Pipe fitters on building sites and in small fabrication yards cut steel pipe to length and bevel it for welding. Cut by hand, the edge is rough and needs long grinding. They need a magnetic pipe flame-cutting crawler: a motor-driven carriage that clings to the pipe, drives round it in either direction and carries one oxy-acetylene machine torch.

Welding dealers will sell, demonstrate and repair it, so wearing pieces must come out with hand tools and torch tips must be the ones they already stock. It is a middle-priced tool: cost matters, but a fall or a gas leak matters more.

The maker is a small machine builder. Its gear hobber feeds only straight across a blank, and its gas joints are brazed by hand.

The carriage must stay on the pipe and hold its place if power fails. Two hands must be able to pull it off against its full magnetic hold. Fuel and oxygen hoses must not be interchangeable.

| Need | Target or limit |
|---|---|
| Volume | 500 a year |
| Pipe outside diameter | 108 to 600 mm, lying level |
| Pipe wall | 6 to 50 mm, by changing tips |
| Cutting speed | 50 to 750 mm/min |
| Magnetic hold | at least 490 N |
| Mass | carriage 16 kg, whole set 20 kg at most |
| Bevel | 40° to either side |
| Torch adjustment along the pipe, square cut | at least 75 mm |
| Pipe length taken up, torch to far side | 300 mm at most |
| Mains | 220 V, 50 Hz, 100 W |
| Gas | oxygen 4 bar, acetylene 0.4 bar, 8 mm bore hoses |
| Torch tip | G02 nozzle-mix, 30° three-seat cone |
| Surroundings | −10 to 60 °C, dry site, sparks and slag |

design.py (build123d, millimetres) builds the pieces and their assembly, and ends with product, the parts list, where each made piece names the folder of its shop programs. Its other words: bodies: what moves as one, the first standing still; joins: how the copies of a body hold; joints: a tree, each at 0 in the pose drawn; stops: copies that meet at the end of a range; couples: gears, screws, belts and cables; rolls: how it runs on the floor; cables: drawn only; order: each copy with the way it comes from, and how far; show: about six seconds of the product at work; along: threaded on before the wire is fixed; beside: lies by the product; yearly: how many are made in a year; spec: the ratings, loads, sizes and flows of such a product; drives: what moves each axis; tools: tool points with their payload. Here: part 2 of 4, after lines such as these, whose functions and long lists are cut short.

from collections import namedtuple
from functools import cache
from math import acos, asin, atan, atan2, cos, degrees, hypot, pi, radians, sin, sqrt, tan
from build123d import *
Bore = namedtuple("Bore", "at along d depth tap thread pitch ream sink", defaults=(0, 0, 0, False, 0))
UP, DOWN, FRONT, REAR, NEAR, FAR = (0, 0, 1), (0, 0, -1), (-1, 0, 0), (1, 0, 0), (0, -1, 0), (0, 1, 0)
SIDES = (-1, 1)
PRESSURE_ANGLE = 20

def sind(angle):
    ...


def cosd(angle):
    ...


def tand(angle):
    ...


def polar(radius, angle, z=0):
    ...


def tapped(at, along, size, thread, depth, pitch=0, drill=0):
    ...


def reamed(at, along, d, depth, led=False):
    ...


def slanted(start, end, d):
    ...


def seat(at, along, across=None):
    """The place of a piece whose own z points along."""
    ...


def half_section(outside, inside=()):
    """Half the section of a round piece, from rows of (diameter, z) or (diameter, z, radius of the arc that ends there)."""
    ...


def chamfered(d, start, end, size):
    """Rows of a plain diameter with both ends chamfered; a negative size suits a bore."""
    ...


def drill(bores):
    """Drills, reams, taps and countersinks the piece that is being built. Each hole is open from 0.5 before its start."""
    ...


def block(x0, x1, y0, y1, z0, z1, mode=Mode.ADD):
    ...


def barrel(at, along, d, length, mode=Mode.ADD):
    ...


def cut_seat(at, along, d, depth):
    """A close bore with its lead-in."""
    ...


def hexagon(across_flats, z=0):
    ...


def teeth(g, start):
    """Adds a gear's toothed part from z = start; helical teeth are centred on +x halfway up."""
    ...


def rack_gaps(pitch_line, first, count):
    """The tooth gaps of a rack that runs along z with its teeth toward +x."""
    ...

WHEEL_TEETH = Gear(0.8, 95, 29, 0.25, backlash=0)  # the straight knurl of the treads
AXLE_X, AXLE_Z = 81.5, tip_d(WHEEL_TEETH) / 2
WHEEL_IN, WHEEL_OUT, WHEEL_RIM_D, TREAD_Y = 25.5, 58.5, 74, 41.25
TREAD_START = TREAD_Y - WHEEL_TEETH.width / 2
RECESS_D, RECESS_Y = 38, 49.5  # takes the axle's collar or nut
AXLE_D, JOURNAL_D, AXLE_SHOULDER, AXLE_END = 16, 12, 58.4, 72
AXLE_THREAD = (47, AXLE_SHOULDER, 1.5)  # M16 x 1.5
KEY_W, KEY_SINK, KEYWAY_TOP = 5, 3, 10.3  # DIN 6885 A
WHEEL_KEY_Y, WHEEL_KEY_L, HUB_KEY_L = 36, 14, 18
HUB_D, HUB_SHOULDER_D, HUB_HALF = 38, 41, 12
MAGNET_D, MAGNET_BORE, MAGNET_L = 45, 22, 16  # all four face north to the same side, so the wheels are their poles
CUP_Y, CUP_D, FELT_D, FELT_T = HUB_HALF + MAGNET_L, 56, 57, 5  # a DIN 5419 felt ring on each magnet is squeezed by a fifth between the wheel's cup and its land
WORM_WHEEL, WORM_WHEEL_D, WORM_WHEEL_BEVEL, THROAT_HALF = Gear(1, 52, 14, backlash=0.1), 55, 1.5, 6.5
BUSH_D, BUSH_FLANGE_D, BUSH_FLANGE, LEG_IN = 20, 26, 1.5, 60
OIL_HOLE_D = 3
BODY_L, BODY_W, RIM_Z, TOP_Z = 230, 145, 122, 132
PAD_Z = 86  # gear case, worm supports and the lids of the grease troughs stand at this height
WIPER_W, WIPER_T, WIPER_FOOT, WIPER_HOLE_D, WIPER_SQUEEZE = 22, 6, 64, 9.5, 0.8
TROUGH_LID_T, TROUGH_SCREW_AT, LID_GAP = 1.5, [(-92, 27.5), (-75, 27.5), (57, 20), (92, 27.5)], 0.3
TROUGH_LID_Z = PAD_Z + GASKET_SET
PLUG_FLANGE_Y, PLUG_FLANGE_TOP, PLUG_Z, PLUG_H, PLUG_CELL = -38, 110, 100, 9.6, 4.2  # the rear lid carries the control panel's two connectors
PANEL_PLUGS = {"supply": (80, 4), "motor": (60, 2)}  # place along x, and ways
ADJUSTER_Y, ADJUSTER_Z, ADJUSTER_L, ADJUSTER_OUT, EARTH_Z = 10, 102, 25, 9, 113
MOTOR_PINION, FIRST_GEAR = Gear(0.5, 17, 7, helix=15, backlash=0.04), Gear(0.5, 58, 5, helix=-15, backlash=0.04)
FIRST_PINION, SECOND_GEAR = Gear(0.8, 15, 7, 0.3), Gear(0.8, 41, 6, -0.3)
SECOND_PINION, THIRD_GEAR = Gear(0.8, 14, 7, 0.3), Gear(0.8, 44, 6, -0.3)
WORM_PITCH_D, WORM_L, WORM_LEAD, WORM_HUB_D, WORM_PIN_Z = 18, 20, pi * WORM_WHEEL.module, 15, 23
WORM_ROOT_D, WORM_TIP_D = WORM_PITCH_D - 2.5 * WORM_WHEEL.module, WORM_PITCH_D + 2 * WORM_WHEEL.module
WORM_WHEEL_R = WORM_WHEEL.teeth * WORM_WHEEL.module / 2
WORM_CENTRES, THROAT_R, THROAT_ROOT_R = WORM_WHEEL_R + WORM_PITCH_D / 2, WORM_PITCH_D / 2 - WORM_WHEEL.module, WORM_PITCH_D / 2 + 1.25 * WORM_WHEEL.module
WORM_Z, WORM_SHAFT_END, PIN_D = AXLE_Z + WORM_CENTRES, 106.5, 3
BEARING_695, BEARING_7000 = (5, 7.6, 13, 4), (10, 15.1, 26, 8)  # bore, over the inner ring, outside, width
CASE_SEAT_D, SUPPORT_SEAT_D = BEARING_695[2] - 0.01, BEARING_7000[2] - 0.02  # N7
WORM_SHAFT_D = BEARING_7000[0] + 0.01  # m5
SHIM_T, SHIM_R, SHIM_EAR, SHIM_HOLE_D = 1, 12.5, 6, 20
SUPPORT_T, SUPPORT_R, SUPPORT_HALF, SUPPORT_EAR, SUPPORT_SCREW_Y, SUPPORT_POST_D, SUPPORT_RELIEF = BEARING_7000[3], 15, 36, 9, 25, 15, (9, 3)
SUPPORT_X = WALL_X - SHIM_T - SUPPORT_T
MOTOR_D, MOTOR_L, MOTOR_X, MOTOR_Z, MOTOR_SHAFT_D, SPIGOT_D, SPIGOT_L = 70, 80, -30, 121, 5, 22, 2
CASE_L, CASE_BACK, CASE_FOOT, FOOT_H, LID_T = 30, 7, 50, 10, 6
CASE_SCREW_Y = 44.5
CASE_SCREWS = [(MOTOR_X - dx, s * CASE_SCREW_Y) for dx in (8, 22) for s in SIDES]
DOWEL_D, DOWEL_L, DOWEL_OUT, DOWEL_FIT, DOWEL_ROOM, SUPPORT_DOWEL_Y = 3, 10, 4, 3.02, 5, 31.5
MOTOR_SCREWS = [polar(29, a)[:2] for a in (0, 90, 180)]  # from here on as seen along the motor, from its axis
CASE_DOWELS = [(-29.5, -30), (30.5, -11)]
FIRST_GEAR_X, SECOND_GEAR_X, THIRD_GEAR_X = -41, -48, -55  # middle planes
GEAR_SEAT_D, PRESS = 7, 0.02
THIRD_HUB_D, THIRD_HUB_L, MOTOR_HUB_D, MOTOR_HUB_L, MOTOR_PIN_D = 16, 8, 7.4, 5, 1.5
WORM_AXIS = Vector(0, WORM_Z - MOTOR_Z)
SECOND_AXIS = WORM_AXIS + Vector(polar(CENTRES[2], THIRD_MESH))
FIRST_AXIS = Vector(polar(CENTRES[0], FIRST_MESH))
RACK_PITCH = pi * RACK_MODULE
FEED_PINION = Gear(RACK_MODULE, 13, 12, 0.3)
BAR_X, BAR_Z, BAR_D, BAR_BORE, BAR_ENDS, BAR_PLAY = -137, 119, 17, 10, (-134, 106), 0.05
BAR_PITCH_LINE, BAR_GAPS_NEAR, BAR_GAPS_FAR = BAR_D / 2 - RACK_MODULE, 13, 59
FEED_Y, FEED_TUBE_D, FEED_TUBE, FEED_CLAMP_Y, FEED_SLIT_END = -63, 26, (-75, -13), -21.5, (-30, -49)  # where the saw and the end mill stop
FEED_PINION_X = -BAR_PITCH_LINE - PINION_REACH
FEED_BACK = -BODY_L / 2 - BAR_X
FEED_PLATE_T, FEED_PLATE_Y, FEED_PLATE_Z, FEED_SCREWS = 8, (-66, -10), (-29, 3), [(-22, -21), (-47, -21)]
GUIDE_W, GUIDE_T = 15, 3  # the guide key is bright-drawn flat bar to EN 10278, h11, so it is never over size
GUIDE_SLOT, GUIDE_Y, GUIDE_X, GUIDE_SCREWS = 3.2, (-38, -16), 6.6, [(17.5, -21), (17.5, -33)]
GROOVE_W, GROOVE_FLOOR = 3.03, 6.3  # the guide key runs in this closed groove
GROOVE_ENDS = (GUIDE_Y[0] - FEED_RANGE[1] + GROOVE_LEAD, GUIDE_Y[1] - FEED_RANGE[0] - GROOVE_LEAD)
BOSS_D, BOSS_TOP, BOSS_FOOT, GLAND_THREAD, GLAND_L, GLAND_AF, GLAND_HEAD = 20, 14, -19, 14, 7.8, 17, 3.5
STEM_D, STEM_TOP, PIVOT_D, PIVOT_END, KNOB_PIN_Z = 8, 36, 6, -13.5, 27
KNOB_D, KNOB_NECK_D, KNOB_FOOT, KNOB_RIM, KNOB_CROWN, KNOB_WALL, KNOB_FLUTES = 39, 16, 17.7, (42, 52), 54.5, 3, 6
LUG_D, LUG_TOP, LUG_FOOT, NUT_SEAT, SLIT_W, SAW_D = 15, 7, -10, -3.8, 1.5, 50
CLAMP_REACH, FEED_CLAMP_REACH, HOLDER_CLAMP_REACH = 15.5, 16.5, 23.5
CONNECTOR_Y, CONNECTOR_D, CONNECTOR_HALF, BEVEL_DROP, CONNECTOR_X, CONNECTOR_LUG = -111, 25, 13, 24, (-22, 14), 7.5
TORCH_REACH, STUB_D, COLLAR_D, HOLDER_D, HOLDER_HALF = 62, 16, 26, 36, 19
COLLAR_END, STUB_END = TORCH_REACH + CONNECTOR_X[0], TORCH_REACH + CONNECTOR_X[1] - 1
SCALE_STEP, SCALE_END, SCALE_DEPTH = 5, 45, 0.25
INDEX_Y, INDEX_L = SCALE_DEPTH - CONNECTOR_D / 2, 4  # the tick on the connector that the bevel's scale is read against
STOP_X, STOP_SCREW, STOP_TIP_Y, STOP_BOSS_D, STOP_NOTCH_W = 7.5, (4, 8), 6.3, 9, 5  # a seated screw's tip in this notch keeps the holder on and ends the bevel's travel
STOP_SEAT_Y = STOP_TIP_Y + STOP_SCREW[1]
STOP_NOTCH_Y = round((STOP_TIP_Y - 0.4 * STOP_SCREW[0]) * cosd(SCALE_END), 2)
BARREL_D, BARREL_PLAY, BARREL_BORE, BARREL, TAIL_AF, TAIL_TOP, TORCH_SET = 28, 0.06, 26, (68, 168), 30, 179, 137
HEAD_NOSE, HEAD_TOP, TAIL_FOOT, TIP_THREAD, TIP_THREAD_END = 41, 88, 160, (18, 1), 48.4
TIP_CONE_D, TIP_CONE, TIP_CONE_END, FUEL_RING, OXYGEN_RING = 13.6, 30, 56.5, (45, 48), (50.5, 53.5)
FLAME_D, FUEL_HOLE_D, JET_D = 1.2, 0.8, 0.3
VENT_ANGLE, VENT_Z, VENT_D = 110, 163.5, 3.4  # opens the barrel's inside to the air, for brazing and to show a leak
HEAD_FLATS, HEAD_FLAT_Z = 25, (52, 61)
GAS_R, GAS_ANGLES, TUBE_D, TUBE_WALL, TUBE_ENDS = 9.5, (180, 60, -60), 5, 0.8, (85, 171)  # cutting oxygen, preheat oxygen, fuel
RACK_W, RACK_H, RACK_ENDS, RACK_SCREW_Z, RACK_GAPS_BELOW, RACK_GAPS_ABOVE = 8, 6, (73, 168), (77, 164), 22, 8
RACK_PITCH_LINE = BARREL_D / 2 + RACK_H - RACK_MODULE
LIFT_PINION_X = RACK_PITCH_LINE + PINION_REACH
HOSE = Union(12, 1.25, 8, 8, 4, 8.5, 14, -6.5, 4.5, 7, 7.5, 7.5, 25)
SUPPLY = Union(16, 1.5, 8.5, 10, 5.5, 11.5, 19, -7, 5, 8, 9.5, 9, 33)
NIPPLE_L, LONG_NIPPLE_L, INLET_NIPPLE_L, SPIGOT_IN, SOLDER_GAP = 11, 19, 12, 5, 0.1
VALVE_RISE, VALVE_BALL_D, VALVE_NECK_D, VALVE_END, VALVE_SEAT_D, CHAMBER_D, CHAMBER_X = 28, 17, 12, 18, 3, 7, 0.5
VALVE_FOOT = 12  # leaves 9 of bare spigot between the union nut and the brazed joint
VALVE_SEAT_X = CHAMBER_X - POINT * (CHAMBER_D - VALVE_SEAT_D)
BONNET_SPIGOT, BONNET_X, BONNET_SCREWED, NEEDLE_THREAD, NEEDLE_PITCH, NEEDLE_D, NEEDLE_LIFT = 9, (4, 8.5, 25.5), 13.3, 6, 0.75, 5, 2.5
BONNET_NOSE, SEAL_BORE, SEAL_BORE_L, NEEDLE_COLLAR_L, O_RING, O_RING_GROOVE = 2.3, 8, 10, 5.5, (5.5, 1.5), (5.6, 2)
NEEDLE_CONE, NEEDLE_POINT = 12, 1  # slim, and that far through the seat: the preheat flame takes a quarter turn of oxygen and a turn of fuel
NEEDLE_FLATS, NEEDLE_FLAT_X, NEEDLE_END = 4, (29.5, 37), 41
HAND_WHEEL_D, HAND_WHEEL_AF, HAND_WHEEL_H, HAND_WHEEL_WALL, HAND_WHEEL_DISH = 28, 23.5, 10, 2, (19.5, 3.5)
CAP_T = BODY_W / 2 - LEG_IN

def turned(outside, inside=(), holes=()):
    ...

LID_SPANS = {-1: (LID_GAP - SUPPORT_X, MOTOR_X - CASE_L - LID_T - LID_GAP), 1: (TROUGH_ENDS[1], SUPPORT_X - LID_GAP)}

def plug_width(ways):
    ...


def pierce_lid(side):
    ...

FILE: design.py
def make_rear_trough_lid():
    (x0, x1), t = LID_SPANS[1], TROUGH_LID_T
    with BuildPart() as lid:
        extrude(Plane(origin=(x0, 0, 0), x_dir=FAR, z_dir=REAR) * channel(2 * (t - PLUG_FLANGE_Y), PLUG_FLANGE_TOP - TROUGH_LID_Z, t), x1 - x0, REAR)
        block(x0, x1, SUPPORT_HALF, BODY_W, 0, TOP_Z, Mode.SUBTRACT)
        pierce_lid(1)
        for x, ways in PANEL_PLUGS.values():
            with Locations((x, PLUG_FLANGE_Y, PLUG_Z - TROUGH_LID_Z)):
                Box(plug_width(ways) + 0.2, 4 * t, PLUG_H + 0.2, mode=Mode.SUBTRACT)
    return lid.part


def make_shaft_wiper():
    with BuildPart() as wiper:
        block(-WIPER_W / 2 - WIPER_SQUEEZE / 2, WIPER_W / 2 + WIPER_SQUEEZE / 2, WIPER_FOOT - WORM_Z, PAD_Z + WIPER_SQUEEZE - WORM_Z, 0, WIPER_T)
        Hole(WIPER_HOLE_D / 2)
    return wiper.part


# ================================================================ wheel sets, along their own z from the machine's middle
WHEEL = [(WHEEL_RIM_D - 1, WHEEL_IN), (WHEEL_RIM_D, WHEEL_IN + 0.5), (WHEEL_RIM_D, WHEEL_OUT - 1), (WHEEL_RIM_D - 2, WHEEL_OUT)]
WHEEL_BORE = [(CUP_D, WHEEL_IN), (CUP_D, CUP_Y), *chamfered(AXLE_D, CUP_Y, RECESS_Y, -0.5), (RECESS_D, RECESS_Y), (RECESS_D, WHEEL_OUT)]
AXLE_FIT, JOURNAL_FIT = AXLE_D - 0.03, JOURNAL_D - 0.05
AXLE = [(JOURNAL_FIT - 1, -AXLE_END), (JOURNAL_FIT, -AXLE_END + 0.5), (JOURNAL_FIT, -AXLE_SHOULDER), (21, -AXLE_SHOULDER), (21, -RECESS_Y), (AXLE_FIT, -RECESS_Y),
        (AXLE_FIT, AXLE_THREAD[0] - 2.5), (13.8, AXLE_THREAD[0] - 2.5), (13.8, AXLE_THREAD[0]), (AXLE_FIT, AXLE_THREAD[0]), (AXLE_FIT, AXLE_SHOULDER - 0.8), (AXLE_FIT - 1.6, AXLE_SHOULDER),
        (JOURNAL_FIT, AXLE_SHOULDER), (JOURNAL_FIT, AXLE_END - 0.5), (JOURNAL_FIT - 1, AXLE_END)]
KEY_SEATS = [(-WHEEL_KEY_Y, WHEEL_KEY_L), (0, HUB_KEY_L), (WHEEL_KEY_Y, WHEEL_KEY_L)]
HUB = [(HUB_D - 1, -HUB_HALF), (HUB_D + 0.06, 1.5 - HUB_HALF), (HUB_D + 0.06, WORM_WHEEL.width / 2), (HUB_SHOULDER_D, WORM_WHEEL.width / 2), (HUB_SHOULDER_D, HUB_HALF - 0.5), (HUB_SHOULDER_D - 1, HUB_HALF)]
HUB_BORE = chamfered(AXLE_D, -HUB_HALF, HUB_HALF, -0.5)
WORM_WHEEL_RIM = chamfered(WORM_WHEEL_D, -WORM_WHEEL.width / 2, WORM_WHEEL.width / 2, WORM_WHEEL_BEVEL)
WORM_WHEEL_BORE = chamfered(HUB_D, -WORM_WHEEL.width / 2, WORM_WHEEL.width / 2, -0.5)
SLEEVE, SLEEVE_BORE = chamfered(MAGNET_BORE - 0.2, 0, MAGNET_L - 0.2, 0.4), chamfered(AXLE_D + 0.1, 0, MAGNET_L - 0.2, -0.3)
BUSH = [(BUSH_FLANGE_D, -BUSH_FLANGE), (BUSH_FLANGE_D, 0), (BUSH_D + PRESS, 0), (BUSH_D + PRESS, CAP_T - 0.5), (BUSH_D - 1, CAP_T)]  # its cap nips it
BUSH_BORE = chamfered(JOURNAL_D, -BUSH_FLANGE, CAP_T, -0.3)
BUSH_HOLES = [Bore((BUSH_D / 2, 0, CAP_T / 2), FRONT, OIL_HOLE_D, 5)]


def cut_keyway():
    block(0, KEYWAY_TOP, -KEY_W / 2, KEY_W / 2, -AXLE_END, AXLE_END, Mode.SUBTRACT)


def make_wheel():
    with BuildPart() as wheel:
        revolve(half_section(WHEEL), Axis.Z)
        teeth(WHEEL_TEETH, TREAD_START)
        revolve(half_section(WHEEL_BORE), Axis.Z, mode=Mode.SUBTRACT)
        cut_keyway()
    return wheel.part


def make_axle():
    with BuildPart() as axle:
        revolve(half_section(AXLE), Axis.Z)
        with BuildSketch(Plane.YZ.offset(AXLE_D / 2 - KEY_SINK)):
            for z, length in KEY_SEATS:
                with Locations((0, z)):
                    SlotOverall(length, KEY_W, rotation=90)
        extrude(amount=KEY_W, mode=Mode.SUBTRACT)
    return axle.part


def make_pole_hub():
    with BuildPart() as hub:
        revolve(half_section(HUB, HUB_BORE), Axis.Z)
        cut_keyway()
    return hub.part


def gear(g, bore, hub=(), holes=()):
    with BuildPart() as piece:
        teeth(g, -g.width / 2)
        if hub:
            revolve(half_section(hub), Axis.Z)
        revolve(half_section(bore), Axis.Z, mode=Mode.SUBTRACT)
        drill(holes)
    return piece.part


def throat_flank(side, rise, z):
    """A point of the worm wheel's flank as the worm generates it in the plane z; rise runs from 0 at the root to 1 at the rim."""
    root, screw = WORM_CENTRES - sqrt(THROAT_ROOT_R ** 2 - z ** 2), WORM_LEAD / (2 * pi)
    x = root + rise * (WORM_WHEEL_D / 2 - root)
    reach = WORM_CENTRES - x
    r = hypot(reach, z)
    y = side * (WORM_LEAD / 4 + WORM_WHEEL.backlash / 2 - (r - WORM_PITCH_D / 2) * tand(PRESSURE_ANGLE)) + screw * atan2(z, reach)
    touch = (WORM_WHEEL_R - x) / (side * tand(PRESSURE_ANGLE) * reach / r + screw * z / r ** 2) if side else 0
    return Vector(x, touch, z).rotate(Axis.Z, degrees((y - touch) / WORM_WHEEL_R))


def throat_gap(z):
    left, right = (Edge.make_three_point_arc(*(throat_flank(s, rise, z) for rise in (0, 0.5, 1))) for s in SIDES)
    return Face(Wire([left, right, Edge.make_spline([left @ 0, throat_flank(0, 0, z), right @ 0]), Edge.make_line(left @ 1, right @ 1)]))


def make_worm_wheel():
    with BuildPart() as gap:
        loft([throat_gap(k * THROAT_HALF / 3) for k in range(-3, 4)])
    with BuildPart() as wheel:
        revolve(half_section(WORM_WHEEL_RIM, WORM_WHEEL_BORE), Axis.Z)
        Torus(WORM_CENTRES, THROAT_R, mode=Mode.SUBTRACT)
        with PolarLocations(0, WORM_WHEEL.teeth, 180 / WORM_WHEEL.teeth):
            add(gap.part, mode=Mode.SUBTRACT)
    return wheel.part


def make_magnet_sleeve():
    return turned(SLEEVE, SLEEVE_BORE)


def make_axle_bush():
    return turned(BUSH, BUSH_BORE, BUSH_HOLES)


# ================================================================ worm shaft and gear case; round pieces lie along their own z, which is the machine's x
WORM_END = SUPPORT_X - AXLE_X + WORM_L / 2
WORM = [(WORM_TIP_D, 0), (WORM_TIP_D, WORM_L), (WORM_HUB_D, WORM_L), (WORM_HUB_D, WORM_END - 1), (WORM_HUB_D - 2, WORM_END)]
WORM_BORE = chamfered(WORM_SHAFT_D + 0.02, 0, WORM_END, -0.3)
WORM_HOLES = [Bore((WORM_HUB_D / 2, 0, WORM_PIN_Z), FRONT, PIN_D, WORM_HUB_D + 1)]
WORM_GAP = WORM_LEAD / 2 + 0.06  # at the pitch diameter
WORM_PIN_X, THIRD_PIN_X = AXLE_X - WORM_L / 2 + WORM_PIN_Z, THIRD_GEAR_X - (THIRD_GEAR.width + THIRD_HUB_L) / 2
WORM_SHAFT = chamfered(WORM_SHAFT_D, -WORM_SHAFT_END, WORM_SHAFT_END, 0.6)
WORM_SHAFT_HOLES = [Bore((WORM_SHAFT_D / 2, 0, z), FRONT, PIN_D, WORM_SHAFT_D + 1) for z in (-WORM_PIN_X, THIRD_PIN_X, WORM_PIN_X)]
CASE_FLOOR_X, LID_X, END_PLAY = MOTOR_X - CASE_BACK, MOTOR_X - CASE_L, 0.1


def gear_bore(g, d):
    return chamfered(d, -g.width / 2, g.width / 2, -0.3)


def pinned_hub(g, shaft, d, length, pin):
    """Rows of the bore and of the hub, and the cross hole, of a gear that is pinned to its shaft."""
    face, end = -g.width / 2, -g.width / 2 - length
    return chamfered(shaft + 0.02, end, -face, -0.3), [(d - 0.6, end), (d, end + 0.3), (d, face)], [Bore((d / 2, 0, (face + end) / 2), FRONT, pin, d + 1)]


MOTOR_HUB = pinned_hub(MOTOR_PINION, MOTOR_SHAFT_D, MOTOR_HUB_D, MOTOR_HUB_L, MOTOR_PIN_D)
THIRD_HUB = pinned_hub(THIRD_GEAR, WORM_SHAFT_D, THIRD_HUB_D, THIRD_HUB_L, PIN_D)


def make_worm():
    root, tip = WORM_ROOT_D / 2, WORM_TIP_D / 2 + 0.2
    flank = [(r, WORM_GAP / 2 + (r - WORM_PITCH_D / 2) * tand(PRESSURE_ANGLE)) for r in (root, tip)]
    gap = Face(Wire.make_polygon([(r, 0, z) for r, z in flank] + [(r, 0, -z) for r, z in reversed(flank)]))
    turn = Solid.sweep(gap, Wire([Edge.make_helix(WORM_LEAD, WORM_LEAD, WORM_PITCH_D / 2)]), is_frenet=True)
    with BuildPart() as worm:
        revolve(half_section(WORM), Axis.Z)
        for k in range(-4, 4):
            add(Pos(0, 0, WORM_L / 2 + k * WORM_LEAD) * turn, mode=Mode.SUBTRACT)
        revolve(half_section(WORM_BORE), Axis.Z, mode=Mode.SUBTRACT)
        drill(WORM_HOLES)
    return worm.part


def make_worm_shaft():
    return turned(WORM_SHAFT, holes=WORM_SHAFT_HOLES)


def make_motor_pinion():
    return gear(MOTOR_PINION, *MOTOR_HUB)


def make_first_gear():
    return gear(FIRST_GEAR, gear_bore(FIRST_GEAR, GEAR_SEAT_D))


def make_second_gear():
    return gear(SECOND_GEAR, gear_bore(SECOND_GEAR, GEAR_SEAT_D))


def make_third_gear():
    return gear(THIRD_GEAR, *THIRD_HUB)


def countershaft_rows(gear_x, wheel, pinion_start):
    """Journal, spacer, pinion core, collar, seat of the pressed gear, spacer, journal."""
    d, width = BEARING_695[0], BEARING_695[3]
    a, b, on, off = LID_X + END_PLAY, CASE_FLOOR_X - END_PLAY, gear_x - wheel.width / 2, gear_x + wheel.width / 2
    rows = [(d - 0.8, a - width + 0.3), (d, a - width + 0.7), (d, a), (GEAR_SEAT_D, a), (GEAR_SEAT_D, pinion_start), (9, pinion_start), (9, on),
            (GEAR_SEAT_D + PRESS, on), (GEAR_SEAT_D + PRESS, off), (GEAR_SEAT_D - 0.6, off + 0.6), (GEAR_SEAT_D - 0.6, b)]
    return rows + [(d, b), (d, b + width - 0.7), (d - 0.8, b + width - 0.3)]


FIRST_PINION_START = SECOND_GEAR_X - FIRST_PINION.width / 2
SECOND_PINION_START = SECOND_GEAR_X - SECOND_GEAR.width / 2 - SECOND_PINION.width - 0.5
FIRST_SHAFT = countershaft_rows(FIRST_GEAR_X, FIRST_GEAR, FIRST_PINION_START)
SECOND_SHAFT = countershaft_rows(SECOND_GEAR_X, SECOND_GEAR, SECOND_PINION_START)


def pinion_shaft(rows, g, start, holes=()):
    with BuildPart() as shaft:
        revolve(half_section(rows), Axis.Z)
        teeth(g, start)
        drill(holes)
    return shaft.part


def make_first_countershaft():
    return pinion_shaft(FIRST_SHAFT, FIRST_PINION, FIRST_PINION_START)


def make_second_countershaft():
    return pinion_shaft(SECOND_SHAFT, SECOND_PINION, SECOND_PINION_START)


SUPPORT_STUD = (-ADJUSTER_Y, ADJUSTER_Z - WORM_Z)
SUPPORT_STUD_HOLE = tapped((*SUPPORT_STUD, SUPPORT_T), DOWN, 8, SUPPORT_T + 2.5, SUPPORT_T + 2.5)
SUPPORT_HOLES = [Bore((s * SUPPORT_SCREW_Y, PAD_Z - WORM_Z + SUPPORT_EAR, SUPPORT_T / 2), NEAR, 4.5, SUPPORT_EAR + 1) for s in SIDES]
INSIDE_R, CASE_FOOT_R = 3.5, 5.5
SUPPORT_GROOVE = [(SUPPORT_DOWEL_Y, PAD_Z - WORM_Z + rise) for rise in (-DOWEL_D, DOWEL_ROOM - 0.5)]


def support_outline(radius, ear):
    """A lug round the shaft, ears that bridge the trough, and a post for the adjusting screw."""
    foot = PAD_Z - WORM_Z
    with BuildSketch() as outline:
        Circle(radius)
        Rectangle(2 * radius, foot, align=(Align.CENTER, Align.MIN))
        with Locations((0, foot)):
            Rectangle(2 * SUPPORT_HALF, ear, align=(Align.CENTER, Align.MIN))
        with Locations(SUPPORT_STUD):
            Circle(SUPPORT_POST_D / 2)
            Rectangle(SUPPORT_POST_D, SUPPORT_STUD[1] - foot - 1, align=(Align.CENTER, Align.MAX))
        fillet([v for v in outline.vertices() if abs(v.X) < SUPPORT_HALF - 1 and 1 < v.Y < foot + ear + 1], INSIDE_R)
    return outline.sketch


def make_worm_support():
    with BuildPart() as support:
        extrude(support_outline(SUPPORT_R, SUPPORT_EAR), SUPPORT_T, UP)
        with BuildSketch():
            SlotCenterPoint((Vector(SUPPORT_GROOVE[0]) + Vector(SUPPORT_GROOVE[1])) / 2, SUPPORT_GROOVE[1], DOWEL_FIT)
        extrude(amount=SUPPORT_T, mode=Mode.SUBTRACT)
        cut_seat((0, 0, SUPPORT_T), DOWN, SUPPORT_SEAT_D, SUPPORT_T)
        block(-SUPPORT_R, SUPPORT_R, -SUPPORT_R, -SUPPORT_RELIEF[0], 0, SUPPORT_RELIEF[1], Mode.SUBTRACT)  # clears the worm wheel
        drill([*SUPPORT_HOLES, SUPPORT_STUD_HOLE])
    return support.part


def make_thrust_shim():
    with BuildPart() as shim:
        extrude(support_outline(SHIM_R, SHIM_EAR), SHIM_T, UP)
        Hole(SHIM_HOLE_D / 2)
        with Locations(SUPPORT_STUD):
            Hole(9 / 2)
    return shim.part


CASE_BASE = PAD_Z - MOTOR_Z
SHAFT_AXES = [(v.X, v.Y) for v in (FIRST_AXIS, SECOND_AXIS)]
CASE_ROOMS = [((0, 0), 47), (SHAFT_AXES[0], 34), (SHAFT_AXES[1], 37), ((0, WORM_AXIS.Y), 41)]
PINION_HOLE_D, BEARING_RELIEF_D, BEARING_RELIEF = 12, 9, 0.6
CASE_HOLES = [Bore((x, y, -CASE_L), UP, 4.5, CASE_L + 1) for x, y in MOTOR_SCREWS] + [reamed((x, y, -CASE_L), UP, DOWEL_D, 8) for x, y in CASE_DOWELS]
CASE_FOOT_HOLES = [Bore((y, CASE_BASE, x - MOTOR_X), FAR, 4.5, FOOT_H + 1) for x, y in CASE_SCREWS]
CASE_FOOT_HOLES += [reamed((-CASE_SCREW_Y, CASE_BASE, -CASE_L / 2), FAR, DOWEL_FIT, FOOT_H + 2)]
CASE_FOOT_SLOT = [(CASE_SCREW_Y + s * 0.75, CASE_BASE, -CASE_L / 2) for s in SIDES]
LID_HOLES = [Bore((x, y, 0), DOWN, 4.5, LID_T + 1) for x, y in MOTOR_SCREWS] + [reamed((x, y, 0), DOWN, DOWEL_FIT, LID_T + 2) for x, y in CASE_DOWELS]


def case_outline(feet):
    with BuildSketch() as outline:
        Circle(MOTOR_D / 2)
        Rectangle(MOTOR_D, -CASE_BASE, align=(Align.CENTER, Align.MAX))
        if feet:
            with Locations((0, CASE_BASE)):
                Rectangle(2 * CASE_FOOT, FOOT_H, align=(Align.CENTER, Align.MIN))
            fillet([v for v in outline.vertices() if abs(abs(v.X) - MOTOR_D / 2) < 0.01 and v.Y < -1], CASE_FOOT_R)
    return outline.sketch


def case_pocket():
    """The room of the gears, open toward the worm shaft."""
    with BuildSketch() as pocket:
        for centre, size in CASE_ROOMS:
            with Locations(centre):
                Circle(size / 2)
    return pocket.sketch


def cut_bearing_seats(z, along):
    for x, y in SHAFT_AXES:
        cut_seat((x, y, z), along, CASE_SEAT_D, BEARING_695[3])
        barrel((x, y, z), along, BEARING_RELIEF_D, BEARING_695[3] + BEARING_RELIEF, Mode.SUBTRACT)


def make_gear_case():
    with BuildPart() as case:
        extrude(case_outline(True), CASE_L, DOWN)
        extrude(Pos(0, 0, -CASE_BACK) * case_pocket(), CASE_L, DOWN, mode=Mode.SUBTRACT)
        cut_seat((0, 0, 0), DOWN, SPIGOT_D, SPIGOT_L + 0.2)
        Hole(PINION_HOLE_D / 2)
        cut_bearing_seats(-CASE_BACK, UP)
        drill(CASE_HOLES + CASE_FOOT_HOLES)
        with BuildSketch(Plane(origin=(CASE_SCREW_Y, CASE_BASE, -CASE_L / 2), x_dir=REAR, z_dir=FAR)):
            SlotCenterToCenter(CASE_FOOT_SLOT[1][0] - CASE_FOOT_SLOT[0][0], DOWEL_FIT)
        extrude(amount=DOWEL_ROOM, mode=Mode.SUBTRACT)
    return case.part


def make_gear_case_lid():
    with BuildPart() as lid:
        extrude(case_outline(False), LID_T, DOWN)
        cut_bearing_seats(0, DOWN)
        drill(LID_HOLES)
    return lid.part


# ================================================================ cross feed, connector, torch holder
BAR_GAPS = (FEED_Y - BAR_GAPS_NEAR * RACK_PITCH, BAR_GAPS_NEAR + BAR_GAPS_FAR)  # the first, and how many
BAR = chamfered(BAR_D - BAR_PLAY, *BAR_ENDS, 0.6)
PINION_HALF = FEED_PINION.width / 2
PINION = [(PIVOT_D - 1, PIVOT_END), (PIVOT_D - 0.05, PIVOT_END + 0.5), (PIVOT_D - 0.05, -PINION_HALF), (STEM_D - 0.05, -PINION_HALF), (STEM_D - 0.05, STEM_TOP - 0.5), (STEM_D - 1, STEM_TOP)]
PINION_HOLES = [Bore((STEM_D / 2, 0, KNOB_PIN_Z), FRONT, PIN_D, STEM_D + 1)]
KNOB_HOLES = [reamed((0, 0, KNOB_FOOT), UP, STEM_D, STEM_TOP - KNOB_FOOT + 1.5, led=True), Bore((KNOB_NECK_D / 2, 0, KNOB_PIN_Z), FRONT, PIN_D, KNOB_NECK_D + 1)]
GLAND = [(GLAND_THREAD - 1.4, -GLAND_L), (GLAND_THREAD, -GLAND_L + 0.7), (GLAND_THREAD, -2), (GLAND_THREAD - 1.5, -2), (GLAND_THREAD - 1.5, 0)]
GLAND_BORE = chamfered(STEM_D, -GLAND_L, GLAND_HEAD, -0.3)


def make_cross_rack():
    with BuildPart() as bar:
        revolve(half_section(BAR, [(BAR_BORE, z) for z in BAR_ENDS]), Axis.Z)
        extrude(rack_gaps(BAR_PITCH_LINE, *BAR_GAPS), BAR_D / 2, FAR, both=True, mode=Mode.SUBTRACT)
        with BuildSketch(Plane.YZ.offset(-GROOVE_FLOOR)):
            with Locations((0, sum(GROOVE_ENDS) / 2)):
                SlotCenterToCenter(GROOVE_ENDS[1] - GROOVE_ENDS[0], GROOVE_W, rotation=90)
        extrude(amount=-BAR_D, mode=Mode.SUBTRACT)
    return bar.part


def make_feed_pinion():
    return pinion_shaft(PINION, FEED_PINION, -PINION_HALF, PINION_HOLES)


def hex_blank(across_flats, start, end):
    """Rows that chamfer a hexagon's corners at both ends."""
    return chamfered(across_flats * 1.16, start, end, across_flats * 0.08)


def hex_piece(across_flats, outside, inside=(), holes=()):
    with BuildPart() as piece:
        revolve(half_section(outside, inside), Axis.Z)
        extrude(hexagon(across_flats, outside[0][1]), outside[-1][1] - outside[0][1], UP, mode=Mode.INTERSECT)
        drill(holes)
    return piece.part


PINION_GLAND = GLAND + [(GLAND_AF * 1.16, 0)] + hex_blank(GLAND_AF, 0, GLAND_HEAD)[2:]


def make_pinion_gland():
    return hex_piece(GLAND_AF, PINION_GLAND, GLAND_BORE)


def make_feed_knob(machined=True):
    with BuildPart() as knob:
        crown = ((KNOB_D / 2 - 2) ** 2 / (KNOB_CROWN - KNOB_RIM[1]) + KNOB_CROWN - KNOB_RIM[1]) / 2
        revolve(half_section([(KNOB_D, KNOB_RIM[0]), (KNOB_D, KNOB_RIM[1] - 1), (KNOB_D - 4, KNOB_RIM[1]), (0, KNOB_CROWN, crown)]), Axis.Z)
        with BuildSketch(Plane.XY.offset(KNOB_RIM[0])):
            with PolarLocations(KNOB_D / 2 + 1.5, KNOB_FLUTES):
                RectangleRounded(6, 9, 1)
        extrude(amount=KNOB_CROWN, mode=Mode.SUBTRACT)
        barrel((0, 0, KNOB_RIM[1] - KNOB_WALL), DOWN, KNOB_D - 3 * KNOB_WALL, KNOB_CROWN, Mode.SUBTRACT)
        barrel((0, 0, KNOB_FOOT), UP, KNOB_NECK_D, KNOB_RIM[1] - KNOB_FOOT - 1)
        drill(KNOB_HOLES if machined else [])
    return knob.part


def pinion_holes(place):
    """The gland's thread, the pinion's room and its pivot, in a boss at that place."""
    top, way = tuple((place * Pos(0, 0, BOSS_TOP)).position), tuple(-Plane(place).z_dir)
    return [tapped(top, way, GLAND_THREAD, GLAND_L + 1.7, BOSS_TOP + PINION_HALF + 0.5, 1), reamed(top, way, PIVOT_D, BOSS_TOP - PIVOT_END + 1.5)]


def clamp_hole(place):
    return Bore(tuple((place * Pos(0, 0, LUG_TOP)).position), tuple(-Plane(place).z_dir), 6.6, LUG_TOP - LUG_FOOT)


def add_clamp_lug(place, reach):
    """A lug for a wing screw along the place's z, with a pocket for its nut; it runs back along x to the tube."""
    with BuildSketch(Plane(place).offset(LUG_FOOT)) as lug:
        Circle(LUG_D / 2)
        Rectangle(reach, LUG_D, align=(Align.MIN, Align.CENTER))
    extrude(lug.sketch, LUG_TOP - LUG_FOOT)
    extrude(place * hexagon(10.3, NUT_SEAT), -LUG_FOOT + NUT_SEAT, tuple(-Plane(place).z_dir), mode=Mode.SUBTRACT)


FEED_BOSS, FEED_CLAMP = Pos(FEED_PINION_X, FEED_Y, 0), Pos(-FEED_CLAMP_REACH, FEED_CLAMP_Y, 0)
FEED_HOLES = [reamed((0, FEED_TUBE[0], 0), FAR, BAR_D, FEED_TUBE[1] - FEED_TUBE[0] + 2, led=True), *pinion_holes(FEED_BOSS), clamp_hole(FEED_CLAMP),
              *[Bore((FEED_BACK, y, z), FRONT, 6.6, FEED_PLATE_T + 0.5) for y, z in FEED_SCREWS], *[tapped((x, y, -GUIDE_T / 2), DOWN, 3, 6, 7.5) for x, y in GUIDE_SCREWS]]
FEED_SAW_X, LEDGE_X, GUIDE_ROOM = -BAR_D / 2 + 1 - SAW_D / 2, FEED_TUBE_D / 2 + 0.5, (GUIDE_Y[0] - 2, FEED_TUBE[1] + 5)


def make_feed_housing(stock=0):
    with BuildPart() as housing:
        barrel((0, FEED_TUBE[0], 0), FAR, FEED_TUBE_D, FEED_TUBE[1] - FEED_TUBE[0])
        block(FEED_BACK - FEED_PLATE_T, FEED_BACK + stock, *FEED_PLATE_Y, *FEED_PLATE_Z)
        block(0, FEED_BACK, FEED_PLATE_Y[0], FEED_TUBE[1], -FEED_TUBE_D / 2 + 2, FEED_PLATE_Z[1])
        with BuildSketch(Plane.XZ.offset(-sum(y for y, _ in FEED_SCREWS) / 2)):
            Polygon((0, 0), (0, -FEED_TUBE_D / 2), (FEED_BACK - FEED_PLATE_T, FEED_PLATE_Z[0]), (FEED_BACK - FEED_PLATE_T, 0), align=None)  # rib
        extrude(amount=2, both=True)
        barrel((FEED_PINION_X, FEED_Y, BOSS_FOOT), UP, BOSS_D, BOSS_TOP - BOSS_FOOT)
        add_clamp_lug(FEED_CLAMP, FEED_CLAMP_REACH / 2)
        if not stock:
            with BuildSketch():
                with Locations((FEED_SAW_X, FEED_SLIT_END[0] + SAW_D / 2)):
                    SlotCenterToCenter(SAW_D, SAW_D, rotation=90)
            extrude(amount=SLIT_W / 2, both=True, mode=Mode.SUBTRACT)
            with BuildSketch(Plane.YZ):
                with Locations((sum(FEED_SLIT_END) / 2, 0)):
                    SlotCenterToCenter(FEED_SLIT_END[0] - FEED_SLIT_END[1], SLIT_W)
            extrude(amount=-FEED_TUBE_D, mode=Mode.SUBTRACT)
            for floor, width in ((0, GUIDE_SLOT), (LEDGE_X, 2 * GUIDE_T)):
                with BuildSketch(Plane.YZ.offset(floor)):
                    with Locations((sum(GUIDE_ROOM) / 2, (width - GUIDE_T) / 2)):
                        SlotCenterToCenter(GUIDE_ROOM[1] - GUIDE_ROOM[0], width)
                extrude(amount=FEED_BACK, mode=Mode.SUBTRACT)
            drill(FEED_HOLES)
    return housing.part


GUIDE_KEY_HOLES = [Bore((x, y, GUIDE_T / 2), DOWN, 3.4, GUIDE_T + 0.5) for x, y in GUIDE_SCREWS]

def make_guide_key():
    with BuildPart() as key:
        block(GUIDE_X, GUIDE_X + GUIDE_W, *GUIDE_Y, -GUIDE_T / 2, GUIDE_T / 2)
        drill(GUIDE_KEY_HOLES)
    return key.part


SWING_LUG, BEVEL_LUG = seat((0, 0, CLAMP_REACH), REAR, DOWN), seat((sum(CONNECTOR_X) / 2, 0, -BEVEL_DROP - CLAMP_REACH), FAR, UP)
CONNECTOR_HOLES = [reamed((0, CONNECTOR_HALF, 0), NEAR, BAR_D, 2 * CONNECTOR_HALF + 2, led=True),
                   reamed((CONNECTOR_X[0], 0, -BEVEL_DROP), REAR, STUB_D, CONNECTOR_X[1] - CONNECTOR_X[0] + 2, led=True)]
LUG_MOUTHS = [(tuple((lug * Pos(0, 0, CONNECTOR_LUG)).position), tuple(-Plane(lug).z_dir)) for lug in (SWING_LUG, BEVEL_LUG)]
CONNECTOR_HOLES += [hole for mouth in LUG_MOUTHS for hole in (tapped(*mouth, 6, 2 * CONNECTOR_LUG + 2, 2 * CONNECTOR_LUG + 4), Bore(*mouth, 6.6, CONNECTOR_LUG - 0.5))]
STOP_HOLE = tapped((STOP_X, STOP_SEAT_Y, -BEVEL_DROP), NEAR, STOP_SCREW[0], 9, 10.5)
CONNECTOR_HOLES += [STOP_HOLE]


def make_connector(machined=True):
    with BuildPart() as connector:
        barrel((0, -CONNECTOR_HALF, 0), FAR, CONNECTOR_D, 2 * CONNECTOR_HALF)
        barrel((CONNECTOR_X[0], 0, -BEVEL_DROP), REAR, CONNECTOR_D, CONNECTOR_X[1] - CONNECTOR_X[0])
        barrel((0, 0, 0), DOWN, CONNECTOR_D - 3, BEVEL_DROP)
        barrel((STOP_X, 0, -BEVEL_DROP), FAR, STOP_BOSS_D, STOP_SEAT_Y)
        for lug in (SWING_LUG, BEVEL_LUG):
            with BuildSketch(Plane(lug)):
                Circle(LUG_D / 2)
                Rectangle(CLAMP_REACH / 2, LUG_D, align=(Align.MIN, Align.CENTER))
            extrude(amount=CONNECTOR_LUG, both=True)
        if machined:
            block(-SLIT_W / 2, SLIT_W / 2, -SAW_D, SAW_D, 0, SAW_D, Mode.SUBTRACT)
            block(-SAW_D, SAW_D, -SLIT_W / 2, SLIT_W / 2, -BEVEL_DROP, -BEVEL_DROP - SAW_D, Mode.SUBTRACT)
            with BuildSketch(Plane.YZ.offset(CONNECTOR_X[0])):
                with Locations((INDEX_Y, -BEVEL_DROP)):
                    Polygon((0, 0), (-1, tand(30)), (-1, -tand(30)), align=None)
            extrude(amount=INDEX_L, mode=Mode.SUBTRACT)
            drill(CONNECTOR_HOLES)
    return connector.part


LIFT_BOSS, HOLDER_CLAMP = seat((LIFT_PINION_X, 0, 0), FAR, FRONT), seat((-HOLDER_CLAMP_REACH, 0, 0), FAR, REAR)
HOLDER_HOLES = [*pinion_holes(LIFT_BOSS), clamp_hole(HOLDER_CLAMP)]
STUB = [(COLLAR_D, COLLAR_END), (STUB_D - 0.04, COLLAR_END), (STUB_D - 0.04, STUB_END - 0.8), (STUB_D - 1.6, STUB_END)]
SCALE_TICKS = [(COLLAR_D / 2 * sind(a), -COLLAR_D / 2 * cosd(a), 4 if a % (3 * SCALE_STEP) == 0 else 2.5) for a in range(-SCALE_END, SCALE_END + 1, SCALE_STEP)]


def holder_core(stock=0):
    """The way of the torch barrel and its rack."""
    with BuildPart() as core:
        Cylinder(BARREL_D / 2 - stock, 4 * HOLDER_HALF)
        block(0, BARREL_D / 2 + RACK_H + 0.4, -RACK_W / 2 - 0.2, RACK_W / 2 + 0.2, -2 * HOLDER_HALF, 2 * HOLDER_HALF)
    return core.part


def make_torch_holder(stock=0):
    with BuildPart() as holder:
        Cylinder(HOLDER_D / 2, 2 * HOLDER_HALF)
        block(0, LIFT_PINION_X - 0.5, -RACK_W, RACK_W, -HOLDER_HALF, HOLDER_HALF)
        with BuildSketch(Plane(LIFT_BOSS).offset(BOSS_FOOT)):
            Circle(BOSS_D / 2)
            Rectangle(LIFT_PINION_X - RACK_W, BOSS_D, align=(Align.MIN, Align.CENTER))
        extrude(amount=BOSS_TOP - BOSS_FOOT)
        with Locations(seat((0, 0, 0), REAR)):
            add(Solid.revolve(half_section([(COLLAR_D, BARREL_D / 2 + RACK_H), *[(d + 2 * stock * (d < COLLAR_D), x + stock * (x == COLLAR_END)) for d, x in STUB]]), 360, Axis.Z))
        add_clamp_lug(HOLDER_CLAMP, HOLDER_CLAMP_REACH / 2)
        add(holder_core(stock), mode=Mode.SUBTRACT)
        if not stock:
            cut_seat((0, 0, HOLDER_HALF), DOWN, BARREL_D, 2 * HOLDER_HALF)
            block(-SAW_D, 0, -SLIT_W / 2, SLIT_W / 2, -SAW_D, SAW_D, Mode.SUBTRACT)
            for z, y, length in SCALE_TICKS:
                vee = [(COLLAR_END, y + SCALE_DEPTH, z), *[(COLLAR_END, y + SCALE_DEPTH - 1, z + s * tand(30)) for s in SIDES]]
                extrude(Face(Wire.make_polygon(vee)), length, FRONT, mode=Mode.SUBTRACT)
            block(TORCH_REACH + STOP_X - STOP_NOTCH_W / 2, TORCH_REACH + STOP_X + STOP_NOTCH_W / 2, STOP_NOTCH_Y, STUB_D, -STUB_D, STUB_D, Mode.SUBTRACT)
            drill(HOLDER_HOLES)
    return holder.part


# ================================================================ torch, along its own z from the tip
# Acetylene meets no copper before the tip. All gas parts are degreased for oxygen. Flashback arrestors belong on the two supply hoses.
def tip_cone(z):
    return (TIP_CONE_D - 2 * (z - HEAD_NOSE) * tand(TIP_CONE / 2), z)


def seat_with_rings(floors, end):
    """The cone from the head's nose on, with the rings of fuel and preheat oxygen cut to those diameters."""
    rings = [row for (low, high), d in zip((FUEL_RING, OXYGEN_RING), floors) for row in (tip_cone(low), (d, low), (d, high), tip_cone(high))]
    return [tip_cone(HEAD_NOSE), *dict.fromkeys(rings), tip_cone(end)]


TIP_SEAT = seat_with_rings([tip_cone(low)[0] for low, _ in (FUEL_RING, OXYGEN_RING)], TIP_CONE_END)
SPIGOT = BARREL_BORE - SOLDER_GAP
TORCH_GAPS = (TORCH_SET - RACK_GAPS_BELOW * RACK_PITCH, RACK_GAPS_BELOW + RACK_GAPS_ABOVE + 1)
HEAD_NECK_D = TIP_THREAD[0] - 1.4 * TIP_THREAD[1]
HEAD = [(HEAD_NECK_D, HEAD_NOSE), (TIP_THREAD[0], HEAD_NOSE + 0.7), (TIP_THREAD[0], TIP_THREAD_END), (HEAD_NECK_D, TIP_THREAD_END), (HEAD_NECK_D, 50), (BARREL_D - 4, 50), (BARREL_D - 0.1, 52),
        (BARREL_D - 0.1, BARREL[0]), (SPIGOT, BARREL[0]), (SPIGOT, HEAD_TOP - 0.4), (SPIGOT - 0.8, HEAD_TOP)]
HEAD_SEAT_HOLE = Bore((0, 0, HEAD_NOSE), UP, 5, 23)
GAS_WAYS = [(1.6, 63), (4.7, OXYGEN_RING[0] + 1), (6.1, FUEL_RING[0] + 1)]  # radius and height of each one's end: above the tip's middle and at its two rings
WAY_D, WAY_STEP, RING_WAY_D = 2.5, 0.6, 2  # the two long ways narrow after that share of their length
WAY_ENDS = [(Vector(polar(GAS_R, a, TUBE_ENDS[0])), Vector(polar(r, a, z))) for a, (r, z) in zip(GAS_ANGLES, GAS_WAYS)]
HEAD_HOLES = [Bore(polar(GAS_R, a, HEAD_TOP), DOWN, TUBE_D + SOLDER_GAP, HEAD_TOP - TUBE_ENDS[0]) for a in GAS_ANGLES]
HEAD_HOLES += [slanted(*WAY_ENDS[0], WAY_D)]
HEAD_HOLES += [hole for a, b in WAY_ENDS[1:] for hole in (slanted(a, a + (b - a) * WAY_STEP, WAY_D), slanted(a + (b - a) * WAY_STEP, b, RING_WAY_D))]
HEAD_HOLES += [tapped((SPIGOT / 2, 0, RACK_SCREW_Z[0]), FRONT, 3, 4.5, 6)]
TAIL = [(SPIGOT - 0.8, TAIL_FOOT), (SPIGOT, TAIL_FOOT + 0.4), (SPIGOT, BARREL[1]), (TAIL_AF * 1.16, BARREL[1]), (TAIL_AF * 1.16, TAIL_TOP - 1), (TAIL_AF * 1.16 - 4, TAIL_TOP)]
TAIL_HOLES = [Bore(polar(GAS_R, a, TAIL_TOP), DOWN, d + SOLDER_GAP, depth) for d, depth in ((HOSE.spigot, SPIGOT_IN + 0.3), (TUBE_D, TAIL_TOP - TAIL_FOOT + 1)) for a in GAS_ANGLES]
TAIL_HOLES += [tapped((SPIGOT / 2, 0, RACK_SCREW_Z[1]), FRONT, 3, 4.5, 6)]
TAIL_HOLES += [Bore(polar(SPIGOT / 2, VENT_ANGLE, VENT_Z), polar(-1, VENT_ANGLE), VENT_D, SPIGOT / 2), Bore((0, 0, TAIL_FOOT), UP, VENT_D + 0.6, VENT_Z - TAIL_FOOT + 2)]
BARREL_HOLES = [Bore((BARREL_D / 2, 0, z), FRONT, 3.4, 2) for z in RACK_SCREW_Z] + [Bore(polar(BARREL_D / 2, VENT_ANGLE, VENT_Z), polar(-1, VENT_ANGLE), VENT_D, 2)]
RACK_HOLES = [Bore((BARREL_D / 2 + RACK_H, 0, z), FRONT, 3.4, RACK_H + 1, sink=6.8) for z in RACK_SCREW_Z]
TIP_NUT_AF, TIP_FLANGE = 22, (38.2, 40.6)
TIP_NUT = hex_blank(TIP_NUT_AF, 36, 43.5) + [(TIP_NUT_AF - 0.4, 43.5), (TIP_NUT_AF - 0.4, 47), (TIP_NUT_AF - 1.4, 47.5)]
TIP_NUT_BORE = [(14.3, 36), (14.3, TIP_FLANGE[0]), *[(TIP_THREAD[0] - TIP_THREAD[1], z) for z in (TIP_FLANGE[0], 40.8)], (TIP_THREAD[0], 40.8), (TIP_THREAD[0], 47.5)]


def make_torch_head():
    with BuildPart() as head:
        revolve(half_section(HEAD), Axis.Z)
        revolve(half_section(TIP_SEAT), Axis.Z, mode=Mode.SUBTRACT)
        for s in SIDES:
            block(-BARREL_D, BARREL_D, s * HEAD_FLATS / 2, s * BARREL_D, HEAD_NOSE, HEAD_FLAT_Z[1], Mode.SUBTRACT)
        drill([HEAD_SEAT_HOLE, *HEAD_HOLES])
    return head.part


def make_torch_tail():
    return hex_piece(TAIL_AF, TAIL, holes=TAIL_HOLES)


def make_torch_barrel():
    return turned([(BARREL_D - BARREL_PLAY, z) for z in BARREL], [(BARREL_BORE, z) for z in BARREL], BARREL_HOLES)


@cache
def make_gas_tube():
    return turned([(TUBE_D, z) for z in TUBE_ENDS], [(TUBE_D - 2 * TUBE_WALL, z) for z in TUBE_ENDS])


def make_torch_rack():
    with BuildPart() as rack:
        block(BARREL_D / 2, BARREL_D / 2 + RACK_H, -RACK_W / 2, RACK_W / 2, *RACK_ENDS)
        extrude(rack_gaps(RACK_PITCH_LINE, *TORCH_GAPS), RACK_W, FAR, both=True, mode=Mode.SUBTRACT)
        drill(RACK_HOLES)
    return rack.part


def make_tip_nut():
    return hex_piece(TIP_NUT_AF, TIP_NUT, TIP_NUT_BORE)


def make_cutting_tip():
    end, floors, mixer = TIP_CONE_END - 0.5, (8.6, 5.4), (3.3, FUEL_RING[1] + 0.3)
    rows = [(7, 0), (8, 0.6), (14, 24), (14, TIP_FLANGE[0]), (16, TIP_FLANGE[0]), (16, TIP_FLANGE[1]), tip_cone(TIP_FLANGE[1]), *seat_with_rings(floors, end)[1:]]
    with BuildPart() as tip:
        revolve(half_section(rows, [(1.4, 0), (1.4, 12), (2.4, 14), (2.4, end)]), Axis.Z)
        for a in range(0, 360, 60):
            drill([slanted(polar(2.3, a, 0), polar(mixer[0], a, mixer[1]), FLAME_D), Bore(polar(floors[0] / 2, a, sum(FUEL_RING) / 2), polar(-1, a), FUEL_HOLE_D, 0.8),
                   Bore(polar(mixer[0] + 0.1, a, OXYGEN_RING[0]), DOWN, JET_D, OXYGEN_RING[0] - FUEL_RING[1])])
    return tip.part


# ================================================================ gas fittings; z = 0 is the face of the male thread
def nipple_rows(u, length):
    neck = u.thread - 2 * u.pitch
    return [(u.spigot - 0.6, -length - SPIGOT_IN), (u.spigot, -length - SPIGOT_IN + 0.3), (u.spigot, -length), (neck, -length), (neck, -u.screwed),
            (u.thread, -u.screwed), (u.thread, -0.8), (u.thread - 1.6, 0)]


def seat_rows(u, start, bore):
    return [(bore, start), (bore, -(u.mouth - bore) / 2 / tand(30)), (u.mouth, 0)]


def nut_bore(u, hole):
    core, end = round(u.thread - u.pitch + 0.01, 1), u.floor - 1.6 * u.pitch
    return [(u.thread, u.nut_foot), (u.thread, end), (core, end), (core, u.floor), (hole, u.floor), (hole, u.nut_top)]


def nose_rows(u):
    """The cone that seals in the nipple, and the collar that the nut draws down."""
    collar, small = u.thread - u.pitch - 0.4, u.bore + 1.4
    return [(small, -(u.mouth - small) / 2 / tand(30)), (collar, (collar - u.mouth) / 2 / tand(30)), (collar, u.floor), (u.shank, u.floor)]


def tail_rows(u):
    rows, start = nose_rows(u), u.nut_top + 4
    step = (u.tail - start) / 4
    rows += [(u.shank, start - 1.5)]
    for k in range(4):
        rows += [(u.barb - 1, start + k * step - 1.5), (u.barb - 1, start + k * step), (u.barb, start + k * step)]
    return rows + [(u.barb - 1.4, u.tail)]


def through(d, rows):
    return [(d, rows[0][1]), (d, rows[-1][1])]


def nipple(u, length):
    return turned(nipple_rows(u, length), seat_rows(u, -length - SPIGOT_IN, u.bore))


def make_nipple():
    return nipple(HOSE, NIPPLE_L)


def make_long_nipple():
    return nipple(HOSE, LONG_NIPPLE_L)


def make_inlet_nipple():
    return nipple(SUPPLY, INLET_NIPPLE_L)


def nut_rows(u, notched=False):
    rows = hex_blank(u.nut_af, u.nut_foot, u.nut_top)
    notch = [(rows[1][0], 0), (u.nut_af + 1, 0), (u.nut_af + 1, 1.5), (rows[1][0], 1.5)]
    return rows[:2] + notch * notched + rows[2:]


def make_union_nut():
    return hex_piece(HOSE.nut_af, nut_rows(HOSE), nut_bore(HOSE, HOSE.shank + 0.3))


def make_fuel_union_nut():  # every fuel union is left-hand, and its nut notched to say so
    return hex_piece(HOSE.nut_af, nut_rows(HOSE, True), nut_bore(HOSE, HOSE.shank + 0.3))


PACKING_NUT = hex_blank(HOSE.nut_af, HOSE.nut_foot, 2.5) + [(HOSE.nut_af - 0.4, 2.5), (HOSE.nut_af - 0.4, HOSE.nut_top - 1), (HOSE.nut_af - 2.4, HOSE.nut_top)]
PACKING_NUT_BORE = nut_bore(HOSE, NEEDLE_D + 0.3)


@cache
def make_packing_nut():
    return hex_piece(HOSE.nut_af, PACKING_NUT, PACKING_NUT_BORE)


def make_oxygen_inlet_nut():
    return hex_piece(SUPPLY.nut_af, nut_rows(SUPPLY), nut_bore(SUPPLY, SUPPLY.shank + 0.3))


def make_fuel_inlet_nut():
    return hex_piece(SUPPLY.nut_af, nut_rows(SUPPLY, True), nut_bore(SUPPLY, SUPPLY.shank + 0.3))


def make_hose_tail():
    return turned(tail_rows(HOSE), through(HOSE.bore, tail_rows(HOSE)))


@cache
def make_inlet_tail():
    return turned(tail_rows(SUPPLY), through(SUPPLY.bore, tail_rows(SUPPLY)))


VALVE_SPIGOT = nose_rows(HOSE) + [(HOSE.shank, VALVE_RISE - VALVE_FOOT + SPIGOT_IN - 0.3), (HOSE.shank - 0.6, VALVE_RISE - VALVE_FOOT + SPIGOT_IN)]
BALL_NECK = sqrt(VALVE_BALL_D ** 2 - VALVE_NECK_D ** 2) / 2
VALVE = [(VALVE_NECK_D - 1, -VALVE_FOOT), (VALVE_NECK_D, -VALVE_FOOT + 0.5), (VALVE_NECK_D, -BALL_NECK), (VALVE_BALL_D, 0, VALVE_BALL_D / 2), (VALVE_NECK_D, BALL_NECK, VALVE_BALL_D / 2),
         (VALVE_NECK_D, VALVE_END - HOSE.screwed - 2.5), *[(d, VALVE_END + z) for d, z in [(10, -HOSE.screwed - 2.5), (10, -HOSE.screwed), *nipple_rows(HOSE, NIPPLE_L)[-3:]]]]
VALVE_MOUTH = [(d, VALVE_END + z) for d, z in seat_rows(HOSE, 0, HOSE.bore)[1:]]
VALVE_END_HOLES = [Bore((0, 0, VALVE_END), DOWN, HOSE.bore, 6.5), Bore((0, 0, -VALVE_FOOT), UP, HOSE.shank + SOLDER_GAP, SPIGOT_IN)]
VALVE_HOLES = [Bore((VALVE_BALL_D / 2, 0, 0), FRONT, d, VALVE_BALL_D / 2 - x) for d, x in ((BONNET_SPIGOT, BONNET_X[0]), (CHAMBER_D, CHAMBER_X))]
VALVE_HOLES += [reamed((VALVE_BALL_D / 2, 0, 0), FRONT, VALVE_SEAT_D, VALVE_BALL_D / 2 + 5)]
VALVE_HOLES += [slanted((-2, 0, SPIGOT_IN - VALVE_FOOT), (-4.3, 0, -0.5), VALVE_SEAT_D), slanted((0, 0, VALVE_END - 3), (2.4, 0, 2.2), VALVE_SEAT_D)]
BONNET = [(BONNET_SPIGOT - 0.7, BONNET_X[0]), (BONNET_SPIGOT - SOLDER_GAP, BONNET_X[0] + 0.3), (BONNET_SPIGOT - SOLDER_GAP, BONNET_X[1]), (13, BONNET_X[1]), (13, BONNET_X[2] - BONNET_SCREWED - 2.2),
          *[(d, BONNET_X[2] + z) for d, z in [(10, -BONNET_SCREWED - 2.2), (10, -BONNET_SCREWED), (HOSE.thread, -BONNET_SCREWED),
                                              (HOSE.thread, -BONNET_NOSE - 0.8), (10.4, -BONNET_NOSE), (10.4, 0)]]]
SEAL_FLOOR_X, NEEDLE_SHOULDER = BONNET_X[2] - SEAL_BORE_L, BONNET_X[2] - NEEDLE_LIFT
BONNET_BORE = [(NEEDLE_THREAD, BONNET_X[0]), (NEEDLE_THREAD, SEAL_FLOOR_X), (SEAL_BORE, SEAL_FLOOR_X), (SEAL_BORE, BONNET_X[2] - 1), (SEAL_BORE + 0.8, BONNET_X[2])]
NEEDLE_COLLAR_X, NEEDLE_COLLAR_D = NEEDLE_SHOULDER - NEEDLE_COLLAR_L, SEAL_BORE - 0.08
NEEDLE_THREAD_X, O_RING_X = (7.5, NEEDLE_COLLAR_X - 2 * NEEDLE_PITCH), NEEDLE_SHOULDER - 3
O_RING_FLANKS = [O_RING_X + s * O_RING_GROOVE[1] / 2 for s in SIDES]
NEEDLE_TAPER = [(VALVE_SEAT_D + 2 * x * tand(NEEDLE_CONE / 2), VALVE_SEAT_X + x) for x in (-NEEDLE_POINT, 2)]
NEEDLE = [(1.6, NEEDLE_TAPER[0][1] - 0.5), *NEEDLE_TAPER, (4, NEEDLE_TAPER[1][1] + 0.3), (4, NEEDLE_THREAD_X[0] - 1), *[(NEEDLE_THREAD, x) for x in NEEDLE_THREAD_X],
          (4.8, NEEDLE_THREAD_X[1]), (4.8, NEEDLE_COLLAR_X), (NEEDLE_COLLAR_D, NEEDLE_COLLAR_X), (NEEDLE_COLLAR_D, O_RING_FLANKS[0]), *[(O_RING_GROOVE[0], x) for x in O_RING_FLANKS],
          (NEEDLE_COLLAR_D, O_RING_FLANKS[1]), (NEEDLE_COLLAR_D, NEEDLE_SHOULDER),
          (NEEDLE_D, NEEDLE_SHOULDER), (NEEDLE_D, NEEDLE_FLAT_X[1] - 1.6), (3, NEEDLE_FLAT_X[1] - 1.6), (3, NEEDLE_FLAT_X[1]), (4, NEEDLE_FLAT_X[1]), (4, NEEDLE_END - 0.4), (3.2, NEEDLE_END)]


def make_valve_spigot():
    return turned(VALVE_SPIGOT, through(HOSE.bore, VALVE_SPIGOT))


def make_valve_body():
    with BuildPart() as valve:
        revolve(half_section(VALVE), Axis.Z)
        revolve(half_section(VALVE_MOUTH), Axis.Z, mode=Mode.SUBTRACT)
        drill(VALVE_END_HOLES + VALVE_HOLES)
    return valve.part


def make_valve_bonnet():
    return turned(BONNET, BONNET_BORE)


def make_valve_needle():
    with BuildPart() as needle:
        revolve(half_section(NEEDLE), Axis.Z)
        with BuildSketch(Plane.XY.offset(NEEDLE_FLAT_X[0])):
            Circle(NEEDLE_D)
            Rectangle(NEEDLE_FLATS, NEEDLE_FLATS, mode=Mode.SUBTRACT)
        extrude(amount=NEEDLE_FLAT_X[1] - NEEDLE_FLAT_X[0], mode=Mode.SUBTRACT)
    return needle.part


HAND_WHEEL_BOSS = NEEDLE_FLAT_X[1] - NEEDLE_FLAT_X[0]


def hand_wheel_outline(inset, z):
    """Six lobes with hollow flanks between them."""
    with BuildSketch(Plane.XY.offset(z)) as outline:
        Circle(HAND_WHEEL_D / 2 - inset)
        with PolarLocations((HAND_WHEEL_AF + HAND_WHEEL_D) / 2, 6, 30):
            Circle(HAND_WHEEL_D / 2 + inset, mode=Mode.SUBTRACT)
        fillet([v for v in outline.vertices() if abs(v.Y) > 0.01], 3 - inset)
    return outline.sketch
